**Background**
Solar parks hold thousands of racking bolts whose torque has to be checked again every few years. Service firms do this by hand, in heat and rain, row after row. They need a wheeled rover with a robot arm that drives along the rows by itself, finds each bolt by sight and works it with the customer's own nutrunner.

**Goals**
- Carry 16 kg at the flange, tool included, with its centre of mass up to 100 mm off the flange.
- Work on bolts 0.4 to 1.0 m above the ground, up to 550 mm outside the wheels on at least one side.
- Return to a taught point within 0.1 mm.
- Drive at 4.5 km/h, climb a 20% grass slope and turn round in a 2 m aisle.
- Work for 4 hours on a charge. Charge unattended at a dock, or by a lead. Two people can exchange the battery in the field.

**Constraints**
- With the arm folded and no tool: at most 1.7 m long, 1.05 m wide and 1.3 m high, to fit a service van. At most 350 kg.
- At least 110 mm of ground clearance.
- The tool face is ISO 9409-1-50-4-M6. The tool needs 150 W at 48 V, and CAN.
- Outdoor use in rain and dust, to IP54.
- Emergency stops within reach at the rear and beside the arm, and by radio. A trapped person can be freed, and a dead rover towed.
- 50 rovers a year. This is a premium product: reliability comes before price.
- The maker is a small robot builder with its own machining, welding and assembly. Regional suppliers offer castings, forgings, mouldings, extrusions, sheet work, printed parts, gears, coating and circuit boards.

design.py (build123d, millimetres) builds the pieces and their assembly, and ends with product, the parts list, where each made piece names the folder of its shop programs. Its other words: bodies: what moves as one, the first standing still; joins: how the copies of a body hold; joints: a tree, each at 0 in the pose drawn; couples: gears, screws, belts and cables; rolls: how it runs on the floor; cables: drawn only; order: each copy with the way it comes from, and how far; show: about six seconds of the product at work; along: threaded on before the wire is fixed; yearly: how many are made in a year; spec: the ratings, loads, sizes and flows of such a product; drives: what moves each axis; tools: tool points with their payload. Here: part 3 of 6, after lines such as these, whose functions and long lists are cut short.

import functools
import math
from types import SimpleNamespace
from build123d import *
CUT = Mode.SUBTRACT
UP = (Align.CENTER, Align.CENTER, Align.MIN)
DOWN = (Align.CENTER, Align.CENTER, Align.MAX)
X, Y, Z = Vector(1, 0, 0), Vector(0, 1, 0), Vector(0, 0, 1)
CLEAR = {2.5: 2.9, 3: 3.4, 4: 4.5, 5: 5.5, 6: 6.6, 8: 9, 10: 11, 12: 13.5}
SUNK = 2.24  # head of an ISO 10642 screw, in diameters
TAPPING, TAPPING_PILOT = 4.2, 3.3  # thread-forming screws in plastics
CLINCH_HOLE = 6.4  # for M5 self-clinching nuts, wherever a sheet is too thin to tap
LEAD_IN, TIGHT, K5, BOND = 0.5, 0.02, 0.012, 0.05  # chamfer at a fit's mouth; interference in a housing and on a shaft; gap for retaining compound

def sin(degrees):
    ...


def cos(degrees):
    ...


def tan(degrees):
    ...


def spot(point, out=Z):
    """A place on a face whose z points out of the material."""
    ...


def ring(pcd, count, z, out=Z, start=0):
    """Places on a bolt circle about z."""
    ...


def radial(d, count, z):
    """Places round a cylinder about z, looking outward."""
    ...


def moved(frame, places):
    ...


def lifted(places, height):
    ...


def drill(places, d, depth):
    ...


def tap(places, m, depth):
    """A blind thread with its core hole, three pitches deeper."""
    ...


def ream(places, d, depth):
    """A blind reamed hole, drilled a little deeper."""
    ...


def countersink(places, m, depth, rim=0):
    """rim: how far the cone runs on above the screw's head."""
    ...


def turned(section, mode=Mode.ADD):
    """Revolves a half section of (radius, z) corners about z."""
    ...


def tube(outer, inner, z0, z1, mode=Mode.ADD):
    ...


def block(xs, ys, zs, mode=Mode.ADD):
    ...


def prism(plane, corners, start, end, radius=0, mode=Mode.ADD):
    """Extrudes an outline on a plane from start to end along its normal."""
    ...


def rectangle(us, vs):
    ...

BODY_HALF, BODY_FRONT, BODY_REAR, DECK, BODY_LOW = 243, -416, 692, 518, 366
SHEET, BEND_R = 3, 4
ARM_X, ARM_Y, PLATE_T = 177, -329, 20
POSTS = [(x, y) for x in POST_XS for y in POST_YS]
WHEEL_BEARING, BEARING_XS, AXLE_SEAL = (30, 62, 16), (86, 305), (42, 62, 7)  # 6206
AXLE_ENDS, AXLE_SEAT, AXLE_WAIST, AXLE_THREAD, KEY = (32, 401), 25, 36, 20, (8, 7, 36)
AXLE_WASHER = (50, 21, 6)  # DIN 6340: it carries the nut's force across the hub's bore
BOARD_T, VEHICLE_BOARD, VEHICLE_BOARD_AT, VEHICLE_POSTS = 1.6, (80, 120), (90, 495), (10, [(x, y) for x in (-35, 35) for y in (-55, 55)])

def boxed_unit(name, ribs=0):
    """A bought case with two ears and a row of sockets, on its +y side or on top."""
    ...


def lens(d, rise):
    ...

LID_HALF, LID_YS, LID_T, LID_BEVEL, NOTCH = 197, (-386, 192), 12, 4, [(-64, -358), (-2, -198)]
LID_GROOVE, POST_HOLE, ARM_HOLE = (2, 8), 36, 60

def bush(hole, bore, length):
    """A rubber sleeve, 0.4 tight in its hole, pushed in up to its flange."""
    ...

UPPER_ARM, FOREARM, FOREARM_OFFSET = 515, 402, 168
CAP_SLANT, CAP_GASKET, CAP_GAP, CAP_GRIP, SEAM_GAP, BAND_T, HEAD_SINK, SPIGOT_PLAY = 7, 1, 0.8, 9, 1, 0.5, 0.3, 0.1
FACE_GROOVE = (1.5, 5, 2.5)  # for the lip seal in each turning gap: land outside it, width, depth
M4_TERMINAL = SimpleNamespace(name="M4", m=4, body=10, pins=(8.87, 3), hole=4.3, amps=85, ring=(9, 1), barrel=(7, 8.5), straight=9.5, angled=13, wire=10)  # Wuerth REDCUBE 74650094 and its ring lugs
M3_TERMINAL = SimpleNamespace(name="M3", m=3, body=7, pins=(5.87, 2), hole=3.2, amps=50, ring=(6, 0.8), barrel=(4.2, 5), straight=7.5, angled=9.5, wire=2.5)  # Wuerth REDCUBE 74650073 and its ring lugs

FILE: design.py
LARGE = SimpleNamespace(name="Large", stator=(100, 75, 20), winding=6, rim=2.5, stator_z=81.5, rotor_bore=62, web=74, bearing=(35, 47, 7), front_z=72, boss=58, rear_boss=58, seal=(35, 45, 4), seal_z=67,
                        tip_seal=(20, 26, 4), pilot=35, shaft_bore=22, nose=32, nose_z=44, flat=1.5, clip=(30.3, 1.6, 1.5, 3.6), rear_z=105, flange=(118, 112, 118), flange_pcd=109, flange_m=4,
                        brake=(84, 14), brake_pcd=76, brake_m=3, brake_screw=20, post_pcd=100, post=27, board=114, rings=(58, 46, 40), tube=(20, 17), tube_bearing=(20, 27, 4), slot=(53, 20, 70, 125),
                        terminal=M4_TERMINAL, bus=(42, 9.5, 16), motor=(11, 46, 28), signals=(21, 38, 45), rises=(55.8, 56.8, 55), notches=((50.5, 20), (51.7, 20)), bridge_y=32.5,
                        wires=(5, 3, 2.8), torque=3.2, amps=25, peak_amps=42, holds=4)
SMALL = SimpleNamespace(name="Small", stator=(60, 43, 15), winding=4.5, rim=1.8, stator_z=58, rotor_bore=33, web=52, bearing=(25, 37, 7), front_z=45, boss=0, rear_boss=42.5, seal=(25, 33, 4), seal_z=40,
                        tip_seal=(15, 21, 3), pilot=26, shaft_bore=17, nose=24, nose_z=28, flat=0.7, clip=(22.9, 1.3, 1.2, 3.2), rear_z=76.5, flange=(77, 79, 87), flange_pcd=69, flange_m=3,
                        brake=(56, 12), brake_pcd=49, brake_m=2.5, brake_screw=16, post_pcd=64, post=25, board=74, rings=(46, 36, 32), tube=(15, 13), tube_bearing=(15, 21, 4), slot=(33, 16, 44, 86),
                        terminal=M3_TERMINAL, bus=(27, 8.6, 29), motor=(3.5, 26.3, 0), signals=(16, 23, 26), rises=(35.5, 36.8, 35.5), notches=((32.3, 14), (34.3, 10.5)), bridge_y=20.3,
                        wires=(3.2, 3, 1.8), torque=0.7, amps=7.5, peak_amps=16, holds=0.8)
TERMINAL_H, TERMINAL_PIN, TERMINAL_SCREW, WRIST_FEED = 4, (1.5, 1.85), 6, (-24, 7.5)  # the pin and its hole
MOTOR_BLOCK, BLOCK_ENTRY = (10.5, 7.6, 9), (4.5, 3.5)  # Phoenix PT 1,5/3-3,5-H; its wires enter so far from its pins, and so high
READ_HEAD, READ_GAP, RING_H, RING_HUB, TUBE_FLAT = (10, 8, 3), 0.6, 4, (3, 3.1), 0.4  # wall and height of the hub on the joint's encoder ring
NOSE_TIP, SHAFT_TAIL, PILOT_H = 4.5, 4.3, 4  # how far the motor shaft stands out of the wave generator and the brake; the output flange's pilot
# The seats that centre the wave generator are finished to their measured partners, and together keep it within 0.02 of the circular spline.
# The housing is warmed by 40 K, which opens its seats by 0.07 to 0.12, to take the rear flange and the gear or to give them up.
MATCH = 0.006  # play of each such seat
DRIVER_T = 2  # a joint's board bears the push of a key on its terminals
SPREADER, SPREADER_Y, GAP_PAD = (42, 15, 10), 29.5, 2.5  # lead the heat of a large bridge into the cap
MOTOR_RPM, GEAR_EFFICIENCY = 3200, 0.75

# Seams: outside diameter, spigot, width of the band, radial screws (thread, length, count), cord of the O-ring
SHOULDER_SEAM = SimpleNamespace(name="Shoulder", d=142, spigot=126, band=13, m=5, length=20, count=12, cord=1.5)
ELBOW_SEAM = SimpleNamespace(name="Elbow", d=128, spigot=112, band=13, m=5, length=20, count=8, cord=1.5)
UPPER_SEAM = SimpleNamespace(name="Upper arm", d=118, spigot=102, band=13, m=5, length=20, count=10, cord=1.5)
WRIST_SEAM = SimpleNamespace(name="Wrist", d=84, spigot=72, band=8, m=3, length=12, count=8, cord=1)

# bears: the gear's rated and peak N m. gear: outer diameter, length, pitch circle, roller circle, end of the inner ring, width of the spline. cup: its boss and bore.
# Spline and cup have the sizes of the component sets (135 x 51, 110 x 42, 70 x 29), and the bearing lies before them
SHOULDER = SimpleNamespace(name="Shoulder", drive=LARGE, d=148, wall=8, centre=75, top=141, end=163, reach=89, branch=SHOULDER_SEAM, seam=SHOULDER_SEAM, rim=(146, 7), floor=8, bevel=7, cap_m=3, size=40, ratio=160, bears=(382, 841), speed=120,
                           gear=(135, 67, 101.6, 96, 16, 17), cup=(64, 32), gear_pcd=120, gear_m=6, gear_screw=70, gear_seat=9, out_pcd=74, out_m=8, out_count=12, out_screw=20)
ELBOW = SimpleNamespace(name="Elbow", drive=LARGE, d=134, wall=8, centre=75, top=132, end=163, reach=84, branch=UPPER_SEAM, seam=ELBOW_SEAM, rim=(132, 7), floor=8, bevel=7, cap_m=3, size=32, ratio=120, bears=(178, 459), speed=120,
                        gear=(110, 58, 81.3, 78, 16, 14), cup=(52, 26), gear_pcd=100, gear_m=5, gear_screw=60, gear_seat=8, out_pcd=62, out_m=8, out_count=12, out_screw=20)
WRIST = SimpleNamespace(name="Wrist", drive=SMALL, d=90, wall=6.5, centre=54, top=95, end=131, reach=55, branch=WRIST_SEAM, seam=WRIST_SEAM, rim=(88, 6), floor=6, bevel=5, cap_m=2.5, size=20, ratio=100, bears=(52, 107), speed=180,
                        gear=(70, 40, 50.8, 48, 11, 7.5), cup=(31.6, 16), gear_pcd=62, gear_m=3, gear_screw=40, gear_seat=6, out_pcd=38, out_m=4, out_count=10, out_screw=14)
GEAR_HOLES, CAP_SCREW, CAP_DISH, CAP_T, END_CAP_HOLE = 16, 16, 1.5, 4, 30
SHIM, END_PLAY = 0.5, 0.03  # the motor shaft is located both ways by its two bearings


def seam_screws(seam):
    """In a socket's frame: z = 0 at its mouth, looking out. The heads lie a little under the band."""
    return radial(seam.d - 2 * (BAND_T + HEAD_SINK), seam.count, -seam.band / 2)


def ring_room(seam):
    """The chamfer at a socket's mouth: it leads the spigot in, and squeezes the O-ring by 15%."""
    return round(1.45 * seam.cord, 1)


def seam_ring(seam):
    """Drawn unsqueezed, in a socket's frame."""
    inset = ring_room(seam) * (1 - math.sqrt(0.5))
    with BuildPart() as part:
        with Locations((0, 0, -inset)):
            Torus(seam.spigot / 2 + inset, seam.cord / 2)
    return part.part


def socket(frame, seam):
    """Bore for a spigot, seat for the band and countersunk holes."""
    r, depth = seam.spigot / 2, seam.band - 0.2
    with BuildPart() as cut:
        turned([(0, -depth), (r, -depth), (r, -ring_room(seam)), (r + ring_room(seam), 0), (0, 0)])
        tube(seam.d + 30, seam.d - 2 * BAND_T, -seam.band, 0)
    add(cut.part.moved(frame), mode=CUT)
    socket_screws(frame, seam)


def socket_screws(frame, seam):
    countersink(moved(frame, seam_screws(seam)), seam.m, (seam.d - seam.spigot) / 2 + 1, 2.5)


def spigot_outline(seam, z, bore):
    """Corners of a spigot below its shoulder at z, from the shoulder round to the bore."""
    r, end = (seam.spigot - SPIGOT_PLAY) / 2, z - seam.band + 1
    return [(r, z), (r, end + LEAD_IN), (r - LEAD_IN, end), (bore / 2, end)]


def spigot_threads(frame, seam, bore):
    drill(moved(frame, seam_screws(seam)), seam.m, (seam.d - bore) / 2 + 1)


def spigot_bore(seam):
    return seam.spigot - 5.2 * seam.m if seam.m > 3 else seam.spigot - 18


def branch_frame(j):
    return Plane((j.reach, 0, j.centre), Z, X).location


def slant(j, lift=0):
    return Plane((0, 0, j.top), (cos(CAP_SLANT), 0, sin(CAP_SLANT)), (-sin(CAP_SLANT), 0, cos(CAP_SLANT))).offset(lift)


def cap_screws(j, lift):
    """On the housing's slanted rim, or so far above it."""
    return [p * Pos(0, 0, p.position.X * tan(CAP_SLANT) + lift) for p in (Pos(q.position) for q in ring(j.d - j.wall, 3, j.top, start=10))]


def gear_holes(j, z):
    return ring(j.gear_pcd, GEAR_HOLES, z, -Z, 180 / GEAR_HOLES)


def gear_screws(j, z):
    """All holes but the two beside the cable way."""
    return gear_holes(j, z)[1:-1]


def gear_thread(j):
    return j.gear_seat + j.gear_screw - j.gear[1] + 2.6


def output_screws(j, z):
    return ring(j.out_pcd, j.out_count, z, -Z)


def flange_screws(m, z):
    return ring(m.flange_pcd, 4, z, start=45)


def brake_screws(m, z):
    return ring(m.brake_pcd, 3, z, start=30)


def posts(m, z):
    return ring(m.post_pcd, 3, z, start=60)


def board_z(m):
    return m.flange[2] + m.post


def brake_top(m):
    return m.flange[2] + m.brake[1]


def ring_zs(m):
    """Both encoder rings lie under the board, one inside the other."""
    top = board_z(m) - READ_HEAD[2] - READ_GAP
    return top - RING_H, top


def housing_skin(j, stock=0):
    """Barrel and branch as cast, with so much stock on the three faces."""
    with BuildPart() as skin:
        with Locations((0, 0, -20)):
            Cylinder(j.d / 2, j.end + 40, align=UP)
        with Locations(branch_frame(j) * Pos(0, 0, stock)):
            Cylinder(j.branch.d / 2, j.reach + stock, align=DOWN)
        fillet(skin.edges().filter_by(GeomType.BSPLINE), 2.5)
        split(bisect_by=Plane.XY.offset(-stock))
        split(bisect_by=slant(j, stock), keep=Keep.BOTTOM)
    return skin.part


def housing_bore(j, c=LEAD_IN):
    """Half section of the barrel's inside, with a lead-in c at each seat."""
    m, mouth = j.drive, j.gear[1]
    gear, seal, seat, stator, flange = (j.gear[0] + MATCH) / 2, m.seal[1] / 2, (m.bearing[1] + MATCH) / 2, m.stator[0] / 2 + BOND / 2, m.flange[0] / 2
    coil, top = m.stator[0] / 2 - m.rim + 0.6, m.front_z + m.bearing[2]
    web = [(m.boss / 2, top), (m.boss / 2, m.web)] if m.boss else []
    room = [(flange, m.flange[2] - c), (flange + c, m.flange[2]), (j.d / 2 - j.wall, m.flange[2])] if j.d - 2 * j.wall > m.flange[0] else []
    return [(0, 0), (gear + c, 0), (gear, c), (gear, mouth), (seal + c, mouth), (seal, mouth + c), (seal, m.front_z), (seat, m.front_z), (seat, top - c), (seat + c, top), *web, (coil, m.web), (coil, m.stator_z),
            (stator, m.stator_z), (stator, m.flange[1] - c), (stator + c, m.flange[1]), (flange, m.flange[1]), *room, (j.d / 2 - j.wall, j.end), (0, j.end)]


def housing(j):
    m = j.drive
    floor, width, low, high = m.slot
    with BuildPart() as part:
        add(housing_skin(j))
        turned(housing_bore(j), CUT)
        socket(branch_frame(j), j.branch)
        prism(Plane.YZ, rectangle((-width / 2, width / 2), (low, high)), floor, j.reach, 6.5, CUT)  # cable way
        tap(gear_screws(j, j.gear[1]), j.gear_m, gear_thread(j))
        tap(flange_screws(m, m.flange[1]), m.flange_m, 2.5 * m.flange_m)
        tap(cap_screws(j, 0.5), j.cap_m, 8.5)
    return part.part


def cap_section(j, low):
    r, bevel = j.d / 2, j.bevel
    return [(r - j.wall, low), (r, low), (r, j.end - bevel), (r - bevel, j.end), (r - 1.8 * bevel, j.end), (r - 2.3 * bevel, j.end - CAP_DISH), (0, j.end - CAP_DISH), (0, j.end - CAP_T), (r - j.wall, j.end - CAP_T)]


def cap(j, hole=0):
    with BuildPart() as part:
        turned(cap_section(j, j.top - 20))
        split(bisect_by=slant(j, CAP_GAP))
        drill(cap_screws(j, CAP_GRIP + 50), 2 * j.cap_m, 50)
        drill(cap_screws(j, CAP_GRIP), CLEAR[j.cap_m], 20)
        if hole:
            drill([Pos(0, -END_CAP_HOLE, j.end)], hole, CAP_T)
    return part.part


def cap_gasket(j):
    with BuildPart() as part:
        tube(j.d - 0.6, j.d - 2 * j.wall - 3, 0, CAP_GASKET)
        own = slant(j).location.inverse()
        drill([Pos((own * p).position.X, p.position.Y, CAP_GASKET) for p in cap_screws(j, 0)], CLEAR[j.cap_m], CAP_GASKET)
    return part.part


def flange_section(j):
    (d, t), m, seam, c = j.rim, j.drive, j.seam, LEAD_IN
    pilot, face, seat, way, dish = (m.pilot - TIGHT) / 2, j.gear[3] / 2 - 1, (m.tube[0] + BOND) / 2, m.tube[1] / 2, spigot_bore(seam)
    return [(seat + 0.3, PILOT_H), (pilot - c, PILOT_H), (pilot, PILOT_H - c), (pilot, 0), (face, 0), (face, -SEAM_GAP), (d / 2 - c, -SEAM_GAP), (d / 2, -SEAM_GAP - c), (d / 2, c - t), (d / 2 - c, -t),
            *spigot_outline(seam, -t, dish), (dish / 2, -j.floor), (way + 1, -j.floor), (way, 1 - j.floor), (way, -4), (seat, -4), (seat, PILOT_H - 0.3)]


def face_groove(j):
    """Its outer and inner diameter."""
    outer = j.rim[0] - 2 * FACE_GROOVE[0]
    return outer, outer - 2 * FACE_GROOVE[1]


def output_flange(j):
    """Bedded on flange sealant; it comes off with its cable tube."""
    with BuildPart() as part:
        turned(flange_section(j))
        tube(*face_groove(j), -SEAM_GAP - FACE_GROOVE[2], -SEAM_GAP, CUT)
        drill(output_screws(j, -j.floor), CLEAR[j.out_m], j.floor)
        spigot_threads(Pos(0, 0, -j.rim[1]), j.seam, spigot_bore(j.seam))
    return part.part


def face_seal(j):
    """Stretched by 4% into the output flange's groove, and drawn as fitted; its lip wipes the housing's face."""
    r, low = face_groove(j)[1] / 2 - 0.1, -SEAM_GAP - FACE_GROOVE[2]
    with BuildPart() as part:
        turned([(r, low), (r + 2.4, low), (r + 2.4, low + 1.3), (r + 1.8, low + 1.5), (r + 4.6, -0.4), (r + 4.1, 0.2), (r, low + 2.1)])
    return part.part


def band(seam):
    """Rolled smaller than its seat, so that it grips."""
    with BuildPart() as part:
        tube(seam.d, seam.d - 2 * BAND_T, 0.1 - seam.band, -0.1)
        block((0, seam.d), (-0.5, 0.5), (-seam.band, 0), CUT)
    return part.part


def tube_section(m):
    r, way, top = (m.tube[0] - TIGHT) / 2, m.tube[1] / 2, ring_zs(m)[1] + RING_HUB[1]
    return [(way, -4), (r - 0.3, -4), (r, -3.7), (r, top - 0.3), (r - 0.3, top), (way, top)]


def cable_tube(m):
    """Bonded in the output flange. It slides through the motor shaft's seal and bearing; a flat clocks the joint's encoder ring, and its step sets the gap."""
    with BuildPart() as part:
        turned(tube_section(m))
        block((m.tube[0] / 2 - TUBE_FLAT, m.tube[0]), (-m.tube[0], m.tube[0]), (ring_zs(m)[0], board_z(m)), CUT)
    return part.part


def shaft_ends(m):
    return m.nose_z - NOSE_TIP, brake_top(m) + SHAFT_TAIL


def tube_bearing_z(m):
    """Below the place where the encoder hub's set screw bears."""
    return brake_top(m) + 0.5 - m.tube_bearing[2]


def wave_seat(m):
    """The wave generator's hub lies between the circlip and the end of the flat."""
    return m.nose_z, m.seal_z - 2

def motor_shaft(m):
    """It ends inside the cup, where a seal in its bore runs on the cable tube and keeps the gear's grease in; the tube's bearing sits in its other end."""
    bore, nose, seat, rotor, c, e = m.shaft_bore / 2, (m.nose - MATCH) / 2, (m.bearing[0] + K5) / 2, (m.rotor_bore - 0.04) / 2, LEAD_IN, 0.3
    (tip, end), step, front, rear = shaft_ends(m), m.seal_z - 1, m.front_z + m.bearing[2], m.rear_z + m.bearing[2]
    shoulder, z0, z1, stepped = seat + 2, m.stator_z - 1, m.stator_z + m.stator[2] + 1, seat - nose > 2 * c
    with BuildPart() as part:
        turned([(bore, tip), (nose - e, tip), (nose, tip + e), (nose, step), *[(seat - c, step)] * stepped, (seat, step + 0.9), (seat, front), (shoulder, front), (shoulder, z0), (rotor - c, z0), (rotor, z0 + c), (rotor, z1),
                (rotor + 2, z1), (rotor + 2, z1 + 1.5), (shoulder, z1 + 1.5), (shoulder, m.rear_z), (seat, m.rear_z), (seat, rear - c), *[(seat - c, rear)] * stepped, (nose, rear),
                (nose, end - e), (nose - e, end), (bore, end)])
        for d, mouth, floor, way in ((m.tip_seal[1], tip, tip + m.tip_seal[2] + e, 1), (m.tube_bearing[1] + TIGHT, end, tube_bearing_z(m), -1)):
            turned([(0, mouth), (d / 2 + e, mouth), (d / 2, mouth + way * e), (d / 2, floor), (0, floor)], CUT)
        tube(m.nose + 1, m.clip[0], m.nose_z - m.clip[1], m.nose_z, CUT)
        for zs in ((tip, wave_seat(m)[1]), (m.flange[2], end)):  # flats for the wave generator and the brake
            block((nose - m.flat, nose + 1), (-nose, nose), zs, CUT)
    return part.part


def shaft_clip(m):
    groove, width, t, height = m.clip
    with BuildPart() as part:
        tube(groove + 2 * height, groove, m.nose_z - width, m.nose_z - width + t)
        block((0, m.nose), (-1.5, 1.5), (m.nose_z - width, m.nose_z), CUT)
    return part.part


def flat_bore(d, flat, z0, z1):
    with BuildSketch(Plane.XY.offset(z0)) as bore:
        Circle(d / 2)
        split(bisect_by=Plane.YZ.offset(d / 2 - flat), keep=Keep.BOTTOM)
    extrude(bore.sketch, z1 - z0, mode=CUT)


def rear_flange(m):
    (d, z0, z1), seat, c = m.flange, (m.bearing[1] + MATCH) / 2, LEAD_IN
    r, floor = (d - MATCH) / 2, m.rear_z + m.bearing[2] + SHIM + END_PLAY
    boss = [(m.rear_boss / 2, m.rear_z), (m.rear_boss / 2, z0)]
    with BuildPart() as part:
        turned([(seat + c, m.rear_z), *boss, (r - c, z0), (r, z0 + c), (r, z1), (seat - 2, z1), (seat - 2, floor), (seat, floor), (seat, m.rear_z + c)])
        block((m.slot[0] - 4, d), (-d, d), (z0, z1), CUT)  # ways for the bus and the motor's leads
        with BuildSketch(Plane.XY.offset(z0)):
            with Locations((0, m.stator[0] / 2 + 12)):
                SlotCenterToCenter(26, 12, rotation=90)
        extrude(amount=z1 - z0, mode=CUT)
        drill(flange_screws(m, z1), CLEAR[m.flange_m], z1 - z0)
        drill(brake_screws(m, z1), m.brake_m, z1 - z0)
        drill(posts(m, z1), 3, z1 - z0)
    return part.part


def board_notches(m):
    """Ways for the bus, the motor's and the brake's leads: angle, radius of the floor, width."""
    return [(0, *m.notches[0]), (90, *m.notches[1]), (BRAKE_ANGLE, m.rises[2] - 3, 5)]


def terminal_pins(size):
    pitch, count = size.pins
    row = [pitch * (k / (count - 1) - 0.5) for k in range(count)]
    return [Pos(x, y, 0) for x in row for y in row if x or y]


def driver_board(m):
    with BuildPart() as part:
        tube(m.board, m.tube[0] + 3, 0, DRIVER_T)
        for angle, floor, width in board_notches(m):
            prism(Plane.XY.rotated((0, 0, angle)), rectangle((floor, m.board), (-width / 2, width / 2)), 0, DRIVER_T, 1.5, CUT)
        drill(posts(m, DRIVER_T), 3.2, DRIVER_T)
        for size, at in board_terminals(m).values():
            drill([at], size.hole, DRIVER_T)
            drill(moved(at, terminal_pins(size)), TERMINAL_PIN[1], DRIVER_T)
    return part.part


def hub_screw(m):
    """Opposite the shaft's flat."""
    return spot((MATCH / 2 - m.nose / 2 - 8, 0, shaft_ends(m)[1] - 1.6), -X)


def encoder_hub(m):
    """Carries the motor's encoder ring; its lip rests on the shaft's end, and a set screw holds it."""
    bore, end, low, c = (m.nose + TIGHT) / 2, shaft_ends(m)[1], ring_zs(m)[0], 0.3
    foot, lip, rim, spigot, room = brake_top(m) + 0.4, end + 0.7, m.rings[1] / 2 + 2.5, (m.rings[1] - BOND) / 2, m.rings[2] / 2 + 0.7
    with BuildPart() as part:
        turned([(bore + c, foot), (rim, foot), (rim, low), (spigot, low), (spigot, low + 2 - c), (spigot - c, low + 2), (room, low + 2), (room, lip), (bore - 1.2, lip), (bore - 1.2, end), (bore, end), (bore, foot + c)])
        drill([hub_screw(m) * Pos(0, 0, 2)], 3, 10.4)
    return part.part


def make_heat_spreader():
    with BuildPart() as bar:
        Box(*SPREADER, align=DOWN)
    return bar.part


def make_gap_pad():
    with BuildPart() as pad:
        Box(*SPREADER[:2], GAP_PAD, align=UP)
    return pad.part


# Bought parts of a joint
def circular_spline(j):
    d, length, pitch, _, _, width = j.gear
    with BuildPart() as part:
        tube(d, pitch + 0.3, length - width, length)
        drill(gear_holes(j, 0), CLEAR[j.gear_m], length)
    return part.part


def output_bearing_outer(j):
    d, length, pitch, race, inner, width = j.gear
    neck = (j.gear_pcd - HEAD[j.gear_m]) / 2 - 0.5
    with BuildPart() as part:
        turned([(race / 2, 1), (neck, 1), (neck, j.gear_seat), (d / 2, j.gear_seat), (d / 2, length - width), (pitch / 2 + 1.5, length - width), (pitch / 2 + 1.5, inner - 0.5), (race / 2, inner - 0.5)])
        drill(gear_holes(j, 0), CLEAR[j.gear_m], length)
    return part.part


def output_bearing_inner(j):
    with BuildPart() as part:
        tube(j.gear[3] - 0.2, j.cup[1], 0, j.gear[4])
        drill([spot((0, 0, 0), -Z)], j.drive.pilot, PILOT_H + 0.5)
        drill(output_screws(j, 0), j.out_m, j.gear[4] - 2)
    return part.part


def flexspline(j):
    """The reducer comes with its boss screwed to the bearing's inner ring."""
    _, length, pitch, _, z, _ = j.gear
    r, boss, bore = pitch / 2, j.cup[0] / 2, j.cup[1] / 2
    with BuildPart() as part:
        turned([(bore, z), (r - 1.5, z), (r, z + 1.5), (r, length - 1), (r - 0.9, length - 1), (r - 0.9, z + 2), (r - 2, z + 0.9), (boss, z + 0.9), (boss, z + 3), (bore, z + 3)])
    return part.part


def wave_generator(j):
    m, (_, length, pitch, _, _, width) = j.drive, j.gear
    with BuildPart() as part:
        tube(pitch - 2.1, m.nose + 4, length - width + 2, length - 1.5)
        turned(rectangle((0, m.nose / 2 + 5), wave_seat(m)))
        flat_bore(m.nose, m.flat, *wave_seat(m))
    return part.part


def stator(m):
    with BuildPart() as part:
        tube(m.stator[0], m.stator[1], m.stator_z, m.stator_z + m.stator[2])
    return part.part


def windings(m):
    outer, inner, z = m.stator[0] - 2 * m.rim, m.stator[1] + 1, m.stator_z + m.stator[2]
    with BuildPart() as part:
        tube(outer, inner, z, z + m.winding)
        fillet(part.edges().group_by(Axis.Z)[-1], 2)
    return part.part


def rotor(m):
    with BuildPart() as part:
        tube(m.stator[1] - 1.2, m.rotor_bore, m.stator_z - 1, m.stator_z + m.stator[2] + 1)
    return part.part


def brake(m):
    (d, h), z = m.brake, m.flange[2]
    disc, bore = m.brake_pcd / 2 - 3, m.nose / 2 + 4.5
    with BuildPart() as part:
        turned([(bore, z), (d / 2, z), (d / 2, z + h), (bore, z + h), (bore, z + 5.2), (disc, z + 5.2), (disc, z + 1.8), (bore, z + 1.8)])
        drill(brake_screws(m, z + h), CLEAR[m.brake_m], h)
    return part.part


def brake_disc(m):
    """Slides on the shaft's flat."""
    z, disc, hub = m.flange[2], m.brake_pcd / 2 - 3.5, m.nose / 2 + 4
    with BuildPart() as part:
        turned([(0, z + 0.5), (hub, z + 0.5), (hub, z + 2), (disc, z + 2), (disc, z + 5), (hub, z + 5), (hub, z + 7), (0, z + 7)])
        flat_bore(m.nose + BOND, m.flat, z, z + m.brake[1])
    return part.part


def motor_encoder_ring(m):
    with BuildPart() as part:
        tube(*m.rings[:2], *ring_zs(m))
    return part.part


def ring_screw(m):
    """It bears on the cable tube's flat."""
    return spot((m.tube[0] / 2 - TUBE_FLAT + 3, 0, ring_zs(m)[1] + 1.1), X)


def joint_encoder_ring(m):
    (low, top), hub = ring_zs(m), m.tube[0] / 2 + RING_HUB[0]
    with BuildPart() as part:
        turned([(0, low), (m.rings[2] / 2, low), (m.rings[2] / 2, top), (hub, top), (hub, top + RING_HUB[1]), (0, top + RING_HUB[1])])
        flat_bore(m.tube[0], TUBE_FLAT - TIGHT / 2, low, top + RING_HUB[1])
        drill([ring_screw(m) * Pos(0, 0, 1)], 2, 4.2)
    return part.part


def make_read_head():
    with BuildPart() as part:
        Box(*READ_HEAD, align=UP)
    return part.part


def make_joint_read_head():
    return make_read_head()


def screw_terminal(size):
    with BuildPart() as part:
        Box(size.body, size.body, TERMINAL_H, align=UP)
        with Locations(*terminal_pins(size)):
            Cylinder(TERMINAL_PIN[0] / 2, DRIVER_T + 0.5, align=DOWN)
        drill([Pos(0, 0, TERMINAL_H)], size.m, TERMINAL_H)
    return part.part


def ring_lug(size, angled):
    """Drawn crimped; x runs from its screw to its barrel, which lies along x or is bent down."""
    (ring_d, t), (d, length) = size.ring, size.barrel
    with BuildPart() as part:
        with BuildSketch():
            Circle(ring_d / 2)
            Rectangle(size.angled if angled else size.straight + 1, 0.8 * d, align=(Align.MIN, Align.CENTER))
            Circle(size.hole / 2, mode=CUT)
        extrude(amount=t)
        with Locations(spot((size.angled, 0, t), -Z) if angled else spot((size.straight, 0, d / 2 - t / 2), X)):
            Cylinder(d / 2, length, align=UP)
    return part.part


def make_motor_terminal_block():
    width, depth, height = MOTOR_BLOCK
    with BuildPart() as part:
        block((BLOCK_ENTRY[0] - depth, BLOCK_ENTRY[0]), (-width / 2, width / 2), (0, height))
        drill([Pos(0, k * SMALL.motor[0], height) for k in (-1, 0, 1)], 2.7, 1.5)
    return part.part


BRAKE_PLUG, BRAKE_ANGLE, LIGHT_PLUG = (5, 7, 4), 225, Pos(0, -END_CAP_HOLE, DRIVER_T) * Rot(0, 0, 90)
POLES, PHASES, LUG_AIM = {1: "plus", -1: "minus"}, {-1: "U", 0: "V", 1: "W"}, 8


def make_signal_connector():
    """A keyed socket with its plug, which goes in from above; the leads leave sideways."""
    with BuildPart() as part:
        Box(*BRAKE_PLUG, align=UP)
        block((-1, 1), (BRAKE_PLUG[1] / 2 - 1, BRAKE_PLUG[1] / 2), (2, BRAKE_PLUG[2]), CUT)
    return part.part


def board_places(m):
    """The sockets stand on top of the driver board, the read heads under it."""
    top = lambda angle, r: Rot(0, 0, angle) * Pos(r, 0, DRIVER_T)
    under = lambda angle, r: Rot(0, 0, angle) * Pos(r, 0, 0) * Rot(0, 0, 90) * Rot(180, 0, 0)
    return {"CAN in": top(0, m.signals[0]), "CAN out": top(0, m.signals[1]), "brake": top(BRAKE_ANGLE, m.signals[2]), **({"motor": top(90, m.motor[1])} if m is SMALL else {}),
            "motor head": under(310, m.rings[0] / 2 - 3), "joint head": under(250, m.rings[2] / 2 - 1)}


def board_terminals(m):
    """Size and place of each. The bus passes from lug to lug under one screw; a large board also has terminals for its motor and, behind a fuse, for the wrist."""
    found = {pole: (m.terminal, Pos(m.bus[0], k * m.bus[1], DRIVER_T)) for k, pole in POLES.items()}
    if m is LARGE:
        found.update({phase: (M3_TERMINAL, Pos(k * m.motor[0], m.motor[1], DRIVER_T)) for k, phase in PHASES.items()})
        found.update({f"wrist {pole}": (M3_TERMINAL, Pos(WRIST_FEED[0], k * WRIST_FEED[1], DRIVER_T)) for k, pole in POLES.items()})
    return found


def joint_lugs(number, m):
    """By terminal, from the lowest up: size, whether it is angled, and place. Angled lugs lead over the board's edge, straight ones to the cable tube; each lead is cut to reach its own terminal only."""
    terminals, lugs = board_terminals(m), {}

    def put(role, angled, turn):
        (size, at), stack = terminals[role], lugs.setdefault(role, [])
        stack.append((size, angled, at * Pos(0, 0, TERMINAL_H + len(stack) * size.ring[1]) * Rot(0, 0, turn)))

    for k, pole in POLES.items():
        put(pole, True, -k * m.bus[2])
        put(f"wrist {pole}" if number == 3 else pole, False, -k * LUG_AIM if number == 3 else 180 + k * LUG_AIM)
    for k, phase in PHASES.items() if m is LARGE else ():
        put(phase, True, 90 + k * m.motor[2])
    return lugs


# ---------------------------------------------------------------- base, links and tool flange
BASE_D, BASE_H, BASE_FOOT, BASE_PCD, BASE_BORE, BASE_TURN, POCKET = 188, 67, 18, 168, 104, 202.5, (10, 73)  # the pockets: rib between them, distance of their backs
BASE_SPOTS = ring(BASE_PCD, 8, 0)
BASE_BOLTS, BASE_DOWELS = [p for k, p in enumerate(BASE_SPOTS) if k % 4], BASE_SPOTS[::4]
BASE_FRAME = Pos(ARM_X, ARM_Y, DECK + PLATE_T) * Rot(0, 0, BASE_TURN)
BASE_SEAT, DOWEL = 14, (8, 20)
DOWEL_SEAT, DOWEL_SLOT = (DOWEL[0] + 0.02, DOWEL[1] / 2 + 2), 2  # width and depth of the base's hole and slot; the slot's travel, in line with the hole
PLATE_FRONT, PLATE_SIDE, POST_SEAT = -425, 244, 9
APRON, APRON_XS = (8, 35), (-54, 235)  # hangs from the plate's front edge, before the body's wall
APRON_SCREWS = [spot((x, PLATE_FRONT + APRON[0] / 2, DECK), -Z) for x in (-30, 80, 190)]
OUTLET = (50, 30, 24)
OUTLET_FRAME = Plane((POCKET[1], 0, BASE_FOOT + OUTLET[1] / 2), Y, X).location


def make_arm_plate():
    (xa, ya), (xb, yb) = [(x + 1, y - 1) for x, y in NOTCH]
    top = DECK + PLATE_T
    with BuildPart() as plate:
        with BuildSketch(Plane.XY.offset(DECK)) as outline:
            Polygon((xa, PLATE_FRONT), (PLATE_SIDE, PLATE_FRONT), (PLATE_SIDE, yb), (xb, yb), (xb, ya), (xa, ya), align=None)
            with Locations((ARM_X, ARM_Y)):
                Circle(BASE_D / 2 + 1)
            fillet(outline.vertices(), 9)
        extrude(amount=PLATE_T)
        chamfer(plate.edges().group_by(Axis.Z)[-1], 1)
        drill([Pos(x, y, top) for x, y in POSTS], 17.5, PLATE_T - POST_SEAT)
        drill([Pos(x, y, top) for x, y in POSTS], CLEAR[10], PLATE_T)
        drill([Pos(ARM_X, ARM_Y, top)], ARM_HOLE, PLATE_T)
        drill(moved(BASE_FRAME, BASE_BOLTS), 8, PLATE_T)
        ream(moved(BASE_FRAME, BASE_DOWELS), DOWEL[0] - 0.03, DOWEL[1] / 2)
        tap(APRON_SCREWS, 4, 12)
    return plate.part


def make_plate_apron():
    with BuildPart() as apron:
        block(APRON_XS, (PLATE_FRONT, PLATE_FRONT + APRON[0]), (DECK - APRON[1], DECK))
        drill(lifted(APRON_SCREWS, APRON[1]), CLEAR[4], APRON[1])
    return apron.part


def base_pocket():
    half = lambda x: x * tan(22.5) - POCKET[0] / 2 / cos(22.5)
    with BuildSketch(mode=Mode.PRIVATE) as pocket:
        Polygon(*[(x, s * half(x)) for x, s in ((POCKET[1], -1), (POCKET[1] + 40, -1), (POCKET[1] + 40, 1), (POCKET[1], 1))], align=None)
        fillet(pocket.vertices(), 6.5)
    return pocket.sketch


def dowel_slot():
    """The hole places the base, and this slot only sets its turn."""
    with BuildSketch(mode=Mode.PRIVATE) as slot:
        with Locations(BASE_DOWELS[1].position):
            SlotCenterToCenter(DOWEL_SLOT, DOWEL_SEAT[0])
    return slot.sketch


def base_section():
    r, neck, seat, band, bore = BASE_D / 2, SHOULDER_SEAM.d / 2, SHOULDER_SEAM.spigot / 2, BASE_H - SHOULDER_SEAM.band, BASE_BORE / 2
    return [(bore, 0), (r - 1, 0), (r, 1), (r, BASE_FOOT + 6), (r - 7, BASE_FOOT + 21), (neck + 1, band - 3), (neck + 1, band), (neck - BAND_T, band), (neck - BAND_T, BASE_H),
            (seat + ring_room(SHOULDER_SEAM), BASE_H), (seat, BASE_H - ring_room(SHOULDER_SEAM)), (seat, band + 0.2), (bore, band + 0.2)]


def make_arm_base():
    with BuildPart() as base:
        turned(base_section())
        with BuildSketch(Plane.XY.offset(BASE_FOOT)):  # pockets between the ribs
            with PolarLocations(0, 8):
                add(base_pocket())
        extrude(amount=BASE_H, mode=CUT)
        socket_screws(Pos(0, 0, BASE_H), SHOULDER_SEAM)
        drill(lifted(BASE_BOLTS, BASE_FOOT), 14, BASE_FOOT - BASE_SEAT)
        drill(lifted(BASE_BOLTS, BASE_FOOT), CLEAR[8], BASE_FOOT)
        ream([BASE_DOWELS[0] * Rot(180, 0, 0)], *DOWEL_SEAT)
        extrude(dowel_slot(), DOWEL_SEAT[1], dir=Z, mode=CUT)
        drill([OUTLET_FRAME], 14, 25)
        tap(moved(OUTLET_FRAME, [Pos(s * 14, 0, 0) for s in (-1, 1)]), 3, 8)
    return base.part


def make_outlet_cover():
    """Closes the base's side outlet, which the rover doesn't use."""
    width, height, depth = OUTLET
    with BuildPart() as cover:
        prism(Plane.XZ, [(4 - width / 2, 0), (width / 2 - 4, 0), (width / 2, 5), (width / 2, depth), (-width / 2, depth), (-width / 2, 5)], -height / 2, height / 2)
        chamfer(cover.edges().group_by(Axis.Z)[-1], 2)
        drill([Pos(s * 14, 0, depth) for s in (-1, 1)], 6, depth - 6)
        drill([Pos(s * 14, 0, depth) for s in (-1, 1)], CLEAR[3], depth)
    return cover.part


ARM_TUBE, COLLAR_H = (104, 5), (36, 18)  # wall
WELD_NECK, BACKING = 8, (10, 86)  # each collar runs on in the tube's section to a butt weld, and backs it with a spigot of that length and bore


def collar_section(seam, height):
    """z = 0 at the shoulder of its spigot. The weld is bevelled, goes through the whole wall and is dressed flush; its groove is left out"""
    r, tube_r, backing_r, bore = seam.d / 2, ARM_TUBE[0] / 2, ARM_TUBE[0] / 2 - ARM_TUBE[1] - 0.1, spigot_bore(seam)
    weld, end = height + WELD_NECK, height + WELD_NECK + BACKING[0]
    flare = [(tube_r + 3, height - 8), (tube_r + 7, height - 17), (r - 5, 14), (r - 1, 10)] if r > tube_r + 12 else [(tube_r + 3, height - 5), (r - 1, 9)]
    return [(tube_r + 2, height), *flare, (r, 7), (r, 0), *spigot_outline(seam, 0, bore), (bore / 2, 4), (BACKING[1] / 2, 14), (BACKING[1] / 2, end), (backing_r - LEAD_IN, end), (backing_r, end - LEAD_IN),
            (backing_r, weld), (tube_r, weld), (tube_r, height + 2)]


def collar(seam, height):
    """Its spigot and threads are cut after welding, in line with those of the other collar."""
    with BuildPart() as part:
        turned(collar_section(seam, height))
        spigot_threads(Pos(0, 0, 0), seam, spigot_bore(seam))
    return part.part


def make_shoulder_collar():
    return collar(SHOULDER_SEAM, COLLAR_H[0])


def make_elbow_collar():
    return collar(UPPER_SEAM, COLLAR_H[1])


def make_upper_arm_tube():
    with BuildPart() as part:
        tube(ARM_TUBE[0], ARM_TUBE[0] - 2 * ARM_TUBE[1], 0, UPPER_ARM - SHOULDER.reach - ELBOW.reach - sum(COLLAR_H) - 2 * WELD_NECK)
    return part.part


# The forearm's z = 0 is the mouth of its socket, looking at the elbow joint; x runs to the wrist.
FOREARM_Z = ELBOW.centre + ELBOW.rim[1] - FOREARM_OFFSET
FOREARM_END, FOREARM_D, FOREARM_BEND, FOREARM_NECK, FOREARM_WALL = FOREARM - WRIST.reach, (74, 61), 118, 20, 5.5  # wall
FOREARM_SPIGOT = Plane((FOREARM_END, 0, FOREARM_Z), Z, -X).location


def forearm_bend(wall):
    """A boundary blend from the circle of the neck to that of the shank, tangent to both, in two halves."""
    r0, r1, pull, halves = ELBOW_SEAM.d / 2 - wall, FOREARM_D[0] / 2 - wall, 0.6, []
    for side in (-1, 1):
        rails = [(Vector(u * r0, v * r0, -FOREARM_NECK), Vector(FOREARM_BEND, v * r1, FOREARM_Z + u * r1)) for u, v in ((1, 0), (1, 2 * side), (-1, 2 * side), (-1, 0))]
        poles = [[a, a + Z * (b.Z - a.Z) * pull, b - X * (b.X - a.X) * pull, b] for a, b in rails]
        halves.append(Face.make_bezier_surface(poles, [[weight] * 4 for weight in (1, 1 / 3, 1 / 3, 1)]))
    ends = [Face(rim) for rim in Wire.combine([edge for half in halves for edge in half.edges() if abs(edge.center().Y) > 1])]
    return Solid(Shell(halves + ends)).fix()


def forearm_skin(stock=0):
    r, flange, length = FOREARM_D[1] / 2, WRIST_SEAM.d / 2, FOREARM_END - FOREARM_BEND
    end = [(flange, -stock), (WRIST_SEAM.spigot / 2 + stock, 1 - WRIST_SEAM.band - stock), (0, 1 - WRIST_SEAM.band - stock)] if stock else [(flange, 0), *spigot_outline(WRIST_SEAM, 0, 0)]
    with BuildPart() as shank:
        turned([(0, length), (FOREARM_D[0] / 2, length), (r, 30), (r + 2, 23), (flange - 5, 16), (flange - 4, 12), (flange, 8), *end])
    with BuildPart() as skin:
        with Locations((0, 0, -FOREARM_NECK)):
            Cylinder(ELBOW_SEAM.d / 2, FOREARM_NECK + stock, align=UP)
        add(forearm_bend(0))
        add(shank.part.moved(FOREARM_SPIGOT))
    return skin.part


def forearm_room(past):
    """Its inside as cored, running so far past both ends."""
    wall, length, bore, mouth = FOREARM_WALL, FOREARM_END - FOREARM_BEND, FOREARM_D[1] / 2 - FOREARM_WALL, ELBOW_SEAM.spigot / 2 - 3
    with BuildPart() as shank:
        turned([(0, length), (FOREARM_D[0] / 2 - wall, length), (bore, 30), (bore, -WRIST_SEAM.band - past), (0, -WRIST_SEAM.band - past)])
    with BuildPart() as room:
        with BuildSketch(Plane.XZ) as neck:
            with BuildLine():
                corner = TangentArc((ELBOW_SEAM.d / 2 - wall, -FOREARM_NECK), (mouth, 5.5 - FOREARM_NECK), tangent=(0, 1))
                Polyline(corner @ 1, (mouth, past), (0, past), (0, -FOREARM_NECK), corner @ 0)
            make_face()
        revolve(neck.sketch, Axis.Z)
        add(forearm_bend(wall))
        add(shank.part.moved(FOREARM_SPIGOT))
    return room.part


def make_forearm():
    with BuildPart() as part:
        add(forearm_skin())
        add(forearm_room(1), mode=CUT)
        socket(Pos(0, 0, 0), ELBOW_SEAM)
        spigot_threads(FOREARM_SPIGOT, WRIST_SEAM, FOREARM_D[1] - 2 * FOREARM_WALL)
    return part.part


TOOL_D, TOOL_H, TOOL_FACE, TOOL_PCD, TOOL_BORE, TOOL_ROOM = 86, 40, (63, 4), 50, 31.5, (38, 30)  # face to ISO 9409-1-50-4-M6
TOOL_SOCKET = spot((TOOL_D / 2 - 2, 0, -22), X)


def make_tool_flange():
    r, low, face = TOOL_D / 2, TOOL_FACE[1] - TOOL_H, TOOL_FACE[0] / 2
    with BuildPart() as part:
        turned([(TOOL_ROOM[0] / 2, 0), (r, 0), (r, low + 1.5), (r - 1.5, low), (face, low), (face, LEAD_IN - TOOL_H), (face - LEAD_IN, -TOOL_H), (TOOL_BORE / 2 + LEAD_IN, -TOOL_H), (TOOL_BORE / 2, LEAD_IN - TOOL_H),
                (TOOL_BORE / 2, 6 - TOOL_H), (0, 6 - TOOL_H), (0, -TOOL_ROOM[1]), (TOOL_ROOM[0] / 2, -TOOL_ROOM[1])])
        socket(Pos(0, 0, 0), WRIST_SEAM)
        tap(ring(TOOL_PCD, 4, -TOOL_H, -Z, 45), 6, 9)
        ream([spot((-TOOL_PCD / 2, 0, -TOOL_H), -Z)], 6, 7)
        drill([TOOL_SOCKET * Pos(0, 0, 3)], 22, 3)
        drill([TOOL_SOCKET], 12, 12)
        drill([TOOL_SOCKET], 11, r - 15)
    return part.part


def make_tool_socket():
    with BuildPart() as part:
        turned([(0, -10), (6, -10), (6, 0), (10, 0), (10, 2), (9, 3), (6.5, 3), (6.5, 1), (4, 1), (4, 3), (0, 3)])
    return part.part


LIGHT_BORE, LIGHT_RISE, LED_RING, KEY_HOLE = 70, 4, (66, 54, 3), 2.5


def make_light_ring():
    r, z, bevel = WRIST.d / 2, WRIST.end, WRIST.bevel
    with BuildPart() as part:
        turned([(r - 2, z - bevel + 2), (r - 1, z - bevel + 2), (r - 1, z), (r - 3, z + LIGHT_RISE - 1), (r - 6, z + LIGHT_RISE), (LIGHT_BORE / 2, z + LIGHT_RISE), (LIGHT_BORE / 2, z), (r - bevel, z)])
        drill([Pos(p.position.X, p.position.Y, z + LIGHT_RISE) for p in cap_screws(WRIST, 0)], KEY_HOLE, LIGHT_RISE + bevel)  # a key reaches the cap's captive screws
    return part.part


def make_led_ring():
    with BuildPart() as part:
        tube(LED_RING[0], LED_RING[1], WRIST.end - CAP_DISH, WRIST.end - CAP_DISH + LED_RING[2])
    return part.part


def make_button_disc():
    z = WRIST.end - CAP_DISH + LED_RING[2]
    with BuildPart() as part:
        turned([(0, z), (LIGHT_BORE / 2 - 0.05, z), (LIGHT_BORE / 2 - 0.05, z + 3), (LIGHT_BORE / 2 - 3, z + 4), (0, z + 4)])
        drill([Pos(0, s * 14, z + 4) for s in (-1, 1)], 14 + BOND, 4)
    return part.part


def make_teach_button():
    with BuildPart() as part:
        Cylinder(7, 4.5, align=UP)
        chamfer(part.edges().group_by(Axis.Z)[-1], 0.5)
    return part.part


# ---------------------------------------------------------------- standard parts
HEAD = {2.5: 4.5, 3: 5.5, 4: 7, 5: 8.5, 6: 10, 8: 13, 10: 16}
ALLEN = {2.5: 2, 3: 2.5, 4: 3, 5: 4, 6: 5, 8: 6, 10: 8}
BUTTON = {4: (7.6, 2.2), 5: (9.5, 2.75), 6: (10.5, 3.3), TAPPING: (8, 3.1)}


def hexagon(across, z0, z1, mode=Mode.ADD):
    with BuildSketch(Plane.XY.offset(z0)) as outline:
        RegularPolygon(across / 2, 6, major_radius=False)
    extrude(outline.sketch, z1 - z0, mode=mode)


def screw(standard, m, length):
    r = m / 2
    with BuildPart() as part:
        if standard == "ISO4762":
            turned([(0, -length), (r, -length), (r, 0), (HEAD[m] / 2, 0), (HEAD[m] / 2, m), (0, m)])
            hexagon(ALLEN[m], m / 2, m, CUT)
        elif standard == "ISO10642":
            turned([(0, -length), (r, -length), (r, r - SUNK * r), (SUNK * r, 0), (0, 0)])
            hexagon(0.62 * m, -0.4 * m, 0, CUT)
        elif standard == "ISO4017":
            Cylinder(r, length, align=DOWN)
            hexagon(1.5 * m, 0, 0.625 * m)
        elif standard == "ISO4026":
            Cylinder(r, length, align=DOWN)
            hexagon(r, -r, 0, CUT)
        else:
            d, h = BUTTON[m]
            turned([(0, -length), (r, -length), (r, 0), (d / 2, 0), (d / 2, 0.2 * h), (0.4 * d, 0.65 * h), (0.24 * d, h), (0, h)])
            hexagon(0.6 * m, 0.35 * h, h, CUT)
    return part.part


def nut(m, across, height):
    with BuildPart() as part:
        hexagon(across, 0, height)
        drill([Pos(0, 0, height)], m, height)
    return part.part


def make_axle_nut():
    with BuildPart() as part:
        hexagon(30, 0, 18)
        turned([(0, 18), (14.1, 18), (14.1, 22), (12, 24), (0, 24)])
        drill([Pos(0, 0, 24)], AXLE_THREAD, 24)
    return part.part


def washer(outer, inner, t):
    with BuildPart() as part:
        tube(outer, inner, 0, t)
    return part.part


def standoff(length):
    with BuildPart() as part:
        hexagon(5.5, 0, length)
        Cylinder(1.5, 6, align=DOWN)
        drill([Pos(0, 0, length)], 3, 7)
    return part.part


def make_clinch_nut():
    with BuildPart() as part:
        turned([(2.5, -0.9), (CLINCH_HOLE / 2, -0.9), (CLINCH_HOLE / 2, 0), (4.35, 0), (4.35, 2), (2.5, 2)])
    return part.part


def make_dowel():
    with BuildPart() as part:
        Cylinder(DOWEL[0] / 2, DOWEL[1], align=UP)
        chamfer(part.edges().filter_by(GeomType.CIRCLE), 0.6)
    return part.part


def inner_ring(size):
    bore, outer, width = size
    land, ball = bore / 2 + (outer - bore) / 6, (outer - bore) / 8
    with BuildPart() as part:
        turned([(bore / 2, 0), (land, 0), (land, width / 2 - ball), (land - ball / 2, width / 2), (land, width / 2 + ball), (land, width), (bore / 2, width)])
    return part.part


def outer_ring(size):
    """With its balls and seals."""
    bore, outer, width = size
    inner, land = bore / 2 + (outer - bore) / 6 + 0.05, outer / 2 - (outer - bore) / 6
    ball = (outer - bore) / 8
    with BuildPart() as part:
        turned([(inner, 0.5), (land, 0.5), (land, 0), (outer / 2, 0), (outer / 2, width), (land, width), (land, width - 0.5), (inner, width - 0.5),
                (inner, width / 2 + ball), (inner - ball / 2, width / 2), (inner, width / 2 - ball)])
    return part.part


def lip_seal(size):
    """Its rubber case is 0.2 over the bore, its lip 0.4 under the shaft."""
    bore, outer, width = size[0] - 0.4, size[1] + 0.2, size[2]
    with BuildPart() as part:
        turned([(bore / 2 + 1, 0), (outer / 2, 0), (outer / 2, width), (outer / 2 - 1.2, width), (outer / 2 - 1.2, 1.2), (bore / 2 + 1.8, 1.2), (bore / 2 + 1.2, width - 0.8), (bore / 2, width - 1.2)])
    return part.part


# ---------------------------------------------------------------- pieces that come in several sizes
def make_nose_bush():
    return bush(*BUSHES["Nose bush"])


def make_sensor_bush():
    with BuildPart() as part:
        add(bush(20, 6, SHEET))
        with Locations((0, 0, -SHEET)):
            Cylinder(4, SHEET + 1.5, align=UP)
        drill([Pos(s * 3, 0, 1.5) for s in (-1, 1)], 2.8, SHEET + 1.5)
    return part.part


def make_sensor_lens():
    return lens(14, 4)


def make_wheel_bearing_inner_ring():
    return inner_ring(WHEEL_BEARING)


def make_wheel_bearing_outer_ring():
    return outer_ring(WHEEL_BEARING)


def make_axle_seal():
    return lip_seal(AXLE_SEAL)


def make_axle_washer():
    return washer(*AXLE_WASHER)


def make_lock_nut():
    return nut(8, 13, 6.8)


def make_clamp_washer():
    return washer(16, 8.4, 1.6)


def make_contact_washer():
    return washer(12, 6.4, CONTACT_WASHER)


def make_wheel_driver():
    return boxed_unit("Wheel driver", 5)


def make_contactor():
    return boxed_unit("Contactor")


def make_main_fuse():
    return boxed_unit("Main fuse")


def make_power_distributor():
    return boxed_unit("Power distributor")


def make_braking_resistor():
    return boxed_unit("Braking resistor", 3)


def make_terminal_nut():
    return nut(6, 10, TERMINAL_NUT)


def make_shelf_bush():
    return bush(*BUSHES["Shelf bush"])


def make_tray_bush():
    return bush(*BUSHES["Tray bush"])


def make_arm_controller():
    return boxed_unit("Arm controller")


def make_converter():
    return boxed_unit("Converter", 5)


def make_vision_computer():
    return boxed_unit("Vision computer", 9)


def make_ethernet_switch():
    return boxed_unit("Ethernet switch")


def make_inertial_unit():
    return boxed_unit("Inertial unit")


def make_safety_relay():
    return boxed_unit("Safety relay")


def make_short_standoff():
    return standoff(VEHICLE_POSTS[0])


def make_post_bush():
    return bush(*BUSHES["Post bush"])


def make_deck_bush():
    return bush(*BUSHES["Deck bush"])


def make_small_bush():
    return bush(*BUSHES["Small bush"])


def make_pod_lens():
    return lens(13, 4)


def make_lid_bush():
    return bush(*BUSHES["Lid bush"])


def make_radio_router():
    return boxed_unit("Radio router")


def make_shoulder_housing():
    return housing(SHOULDER)


def make_large_shaft_seal():
    return lip_seal(LARGE.seal)


def make_large_stator():
    return stator(LARGE)


def make_large_windings():
    return windings(LARGE)


def make_large_motor_shaft():
    return motor_shaft(LARGE)


def make_large_rotor():
    return rotor(LARGE)


def make_large_bearing_inner_ring():
    return inner_ring(LARGE.bearing)


def make_large_bearing_outer_ring():
    return outer_ring(LARGE.bearing)


def make_large_shim():
    return washer(LARGE.bearing[1] - 0.2, LARGE.bearing[1] - 4, SHIM)


def make_large_tip_seal():
    return lip_seal(LARGE.tip_seal)


def make_large_rear_flange():
    return rear_flange(LARGE)


def make_shoulder_flexspline():
    return flexspline(SHOULDER)


def make_shoulder_wave_generator():
    return wave_generator(SHOULDER)


def make_shoulder_circular_spline():
    return circular_spline(SHOULDER)


def make_shoulder_output_bearing_outer():
    return output_bearing_outer(SHOULDER)


def make_shoulder_output_bearing_inner():
    return output_bearing_inner(SHOULDER)


def make_large_brake_disc():
    return brake_disc(LARGE)


def make_large_brake():
    return brake(LARGE)


def make_large_motor_encoder_ring():
    return motor_encoder_ring(LARGE)

def make_shoulder_output_flange():
    return output_flange(SHOULDER)


def make_large_cable_tube():
    return cable_tube(LARGE)


def make_large_tube_bush():
    return bush(*BUSHES["Large tube bush"])


def make_shoulder_face_seal():
    return face_seal(SHOULDER)


def make_large_standoff():
    return standoff(LARGE.post)


def make_large_driver_board():
    return driver_board(LARGE)


def make_large_circlip():
    return shaft_clip(LARGE)


def make_m4_terminal():
    return screw_terminal(M4_TERMINAL)


def make_m4_straight_lug():
    return ring_lug(M4_TERMINAL, False)


def make_m4_angled_lug():
    return ring_lug(M4_TERMINAL, True)


def make_large_joint_encoder_ring():
    return joint_encoder_ring(LARGE)


def make_large_encoder_hub():
    return encoder_hub(LARGE)


def make_large_tube_bearing_inner_ring():
    return inner_ring(LARGE.tube_bearing)


def make_large_tube_bearing_outer_ring():
    return outer_ring(LARGE.tube_bearing)


def make_shoulder_cap_gasket():
    return cap_gasket(SHOULDER)


def make_shoulder_cap():
    return cap(SHOULDER)


def make_shoulder_band():
    return band(SHOULDER_SEAM)


def make_shoulder_o_ring():
    return seam_ring(SHOULDER_SEAM)


def make_elbow_housing():
    return housing(ELBOW)


def make_elbow_flexspline():
    return flexspline(ELBOW)


def make_elbow_wave_generator():
    return wave_generator(ELBOW)


def make_elbow_circular_spline():
    return circular_spline(ELBOW)


def make_elbow_output_bearing_outer():
    return output_bearing_outer(ELBOW)


def make_elbow_output_bearing_inner():
    return output_bearing_inner(ELBOW)


def make_elbow_output_flange():
    return output_flange(ELBOW)


def make_elbow_face_seal():
    return face_seal(ELBOW)


def make_elbow_cap_gasket():
    return cap_gasket(ELBOW)


def make_elbow_cap():
    return cap(ELBOW)


def make_upper_arm_band():
    return band(UPPER_SEAM)


def make_upper_arm_o_ring():
    return seam_ring(UPPER_SEAM)


def make_elbow_band():
    return band(ELBOW_SEAM)


def make_elbow_o_ring():
    return seam_ring(ELBOW_SEAM)


def make_wrist_housing():
    return housing(WRIST)


def make_small_shaft_seal():
    return lip_seal(SMALL.seal)


def make_small_stator():
    return stator(SMALL)


def make_small_windings():
    return windings(SMALL)


def make_small_motor_shaft():
    return motor_shaft(SMALL)


def make_small_rotor():
    return rotor(SMALL)


def make_small_bearing_inner_ring():
    return inner_ring(SMALL.bearing)


def make_small_bearing_outer_ring():
    return outer_ring(SMALL.bearing)


def make_small_shim():
    return washer(SMALL.bearing[1] - 0.2, SMALL.bearing[1] - 4, SHIM)


def make_small_tip_seal():
    return lip_seal(SMALL.tip_seal)


def make_small_rear_flange():
    return rear_flange(SMALL)


def make_wrist_flexspline():
    return flexspline(WRIST)


def make_wrist_wave_generator():
    return wave_generator(WRIST)


def make_wrist_circular_spline():
    return circular_spline(WRIST)


def make_wrist_output_bearing_outer():
    return output_bearing_outer(WRIST)


def make_wrist_output_bearing_inner():
    return output_bearing_inner(WRIST)


def make_small_brake_disc():
    return brake_disc(SMALL)


def make_small_brake():
    return brake(SMALL)


def make_small_motor_encoder_ring():
    return motor_encoder_ring(SMALL)


def make_wrist_output_flange():
    return output_flange(WRIST)


def make_small_cable_tube():
    return cable_tube(SMALL)


def make_small_tube_bush():
    return bush(*BUSHES["Small tube bush"])


def make_wrist_face_seal():
    return face_seal(WRIST)


def make_small_standoff():
    return standoff(SMALL.post)


def make_small_driver_board():
    return driver_board(SMALL)


def make_small_circlip():
    return shaft_clip(SMALL)


def make_m3_terminal():
    return screw_terminal(M3_TERMINAL)


def make_m3_straight_lug():
    return ring_lug(M3_TERMINAL, False)


def make_m3_angled_lug():
    return ring_lug(M3_TERMINAL, True)


def make_small_joint_encoder_ring():
    return joint_encoder_ring(SMALL)


def make_small_encoder_hub():
    return encoder_hub(SMALL)


def make_small_tube_bearing_inner_ring():
    return inner_ring(SMALL.tube_bearing)


def make_small_tube_bearing_outer_ring():
    return outer_ring(SMALL.tube_bearing)


def make_wrist_cap_gasket():
    return cap_gasket(WRIST)


def make_wrist_cap():
    return cap(WRIST)


def make_wrist_band():
    return band(WRIST_SEAM)


def make_wrist_o_ring():
    return seam_ring(WRIST_SEAM)


def make_wrist_end_cap():
    return cap(WRIST, 8)


# ---------------------------------------------------------------- where each copy goes, on which body, and in which order
PLACES, PIECES, BODIES, JOINS, JOINTS, COUPLES, DRIVES, CABLES, STEPS = {}, {}, {"chassis": []}, [], [], [], [], [], [[]]
HERE = Location()


def made(name, material, finish, **more):
    PIECES[name] = {"folder": name.lower().replace(" ", "_").replace("-", "_"), "material": material, "finish": finish, **more}


def bought(name, sold_as, material, finish, grams, **more):
    PIECES[name] = {"bought": sold_as, "material": material, "finish": finish, "grams": grams, **more}


def place(piece, where, body="chassis"):
    PLACES.setdefault(piece, []).append(where)
    copy = f"{piece}-{len(PLACES[piece])}"
    BODIES.setdefault(body, []).append(copy)
    return copy


def axis_of(frame, way=Z):
    return (frame * Pos(way)).position - frame.position


def step(copies, way=None, travel=0, then=None, **more):
    """way and travel lead out from its place; then lists further moves from there."""
    listed = lambda move: [round(v, 5) for v in Vector(move)]
    move = {} if way is None else {"from": listed(way), "travel": travel} if then is None else {"path": [listed(Vector(way) * travel), *map(listed, then)]}
    STEPS[-1].append({"put": list(copies), **move, **more})


def fit(piece, where=HERE, way=None, travel=0, body="chassis", to=(), **more):
    """Puts one copy in; to lists what it is joined to, and how."""
    copy = place(piece, where, body)
    step([copy], way, travel, **more)
    JOINS.extend([copy, other, how] for other, how in to)
    return copy


def begin():
    STEPS.append([])


def group(name, way=None, travel=0, then=None):
    """Ends what was built aside since begin, and puts it in."""
    steps = STEPS.pop()
    STEPS[-1].append({"group": name, "steps": steps})
    step(["@" + name], way, travel, then)


SCREW_NAMES = {"ISO4762": "Cap screw", "ISO10642": "Countersunk screw", "ISO7380": "Button screw", "ISO4017": "Wheel bolt", "ISO4026": "Set screw", "TAPPING": "Tapping screw"}
SCREWS = {}


def screws(standard, m, length, places, body="chassis", then=None):
    """Every screw in metal is set with medium threadlocker, which also seals the holes that go through."""
    size = f"{'' if standard == 'TAPPING' else 'M'}{m}x{length}"
    name, ways = f"{SCREW_NAMES[standard]} {size}", {}
    SCREWS[name] = (standard, m, length)
    PIECES[name] = {"bought": f"{standard} {size}", "material": "stainless steel 304" if standard in ("ISO7380", "TAPPING") else "alloy steel 10.9, zinc flake", "finish": "blackened steel"}
    for where in places:
        ways.setdefault(tuple(round(v, 5) + 0.0 for v in axis_of(where)), []).append(place(name, where, body))
    for way, copies in ways.items():
        step(copies, way, length + 4, then)
    return [copy for copies in ways.values() for copy in copies]


def clinch(places, sheet, then=None):
    for where in places:
        fit("Clinch nut", where, axis_of(where), 10, to=[(sheet, "press")], then=then)
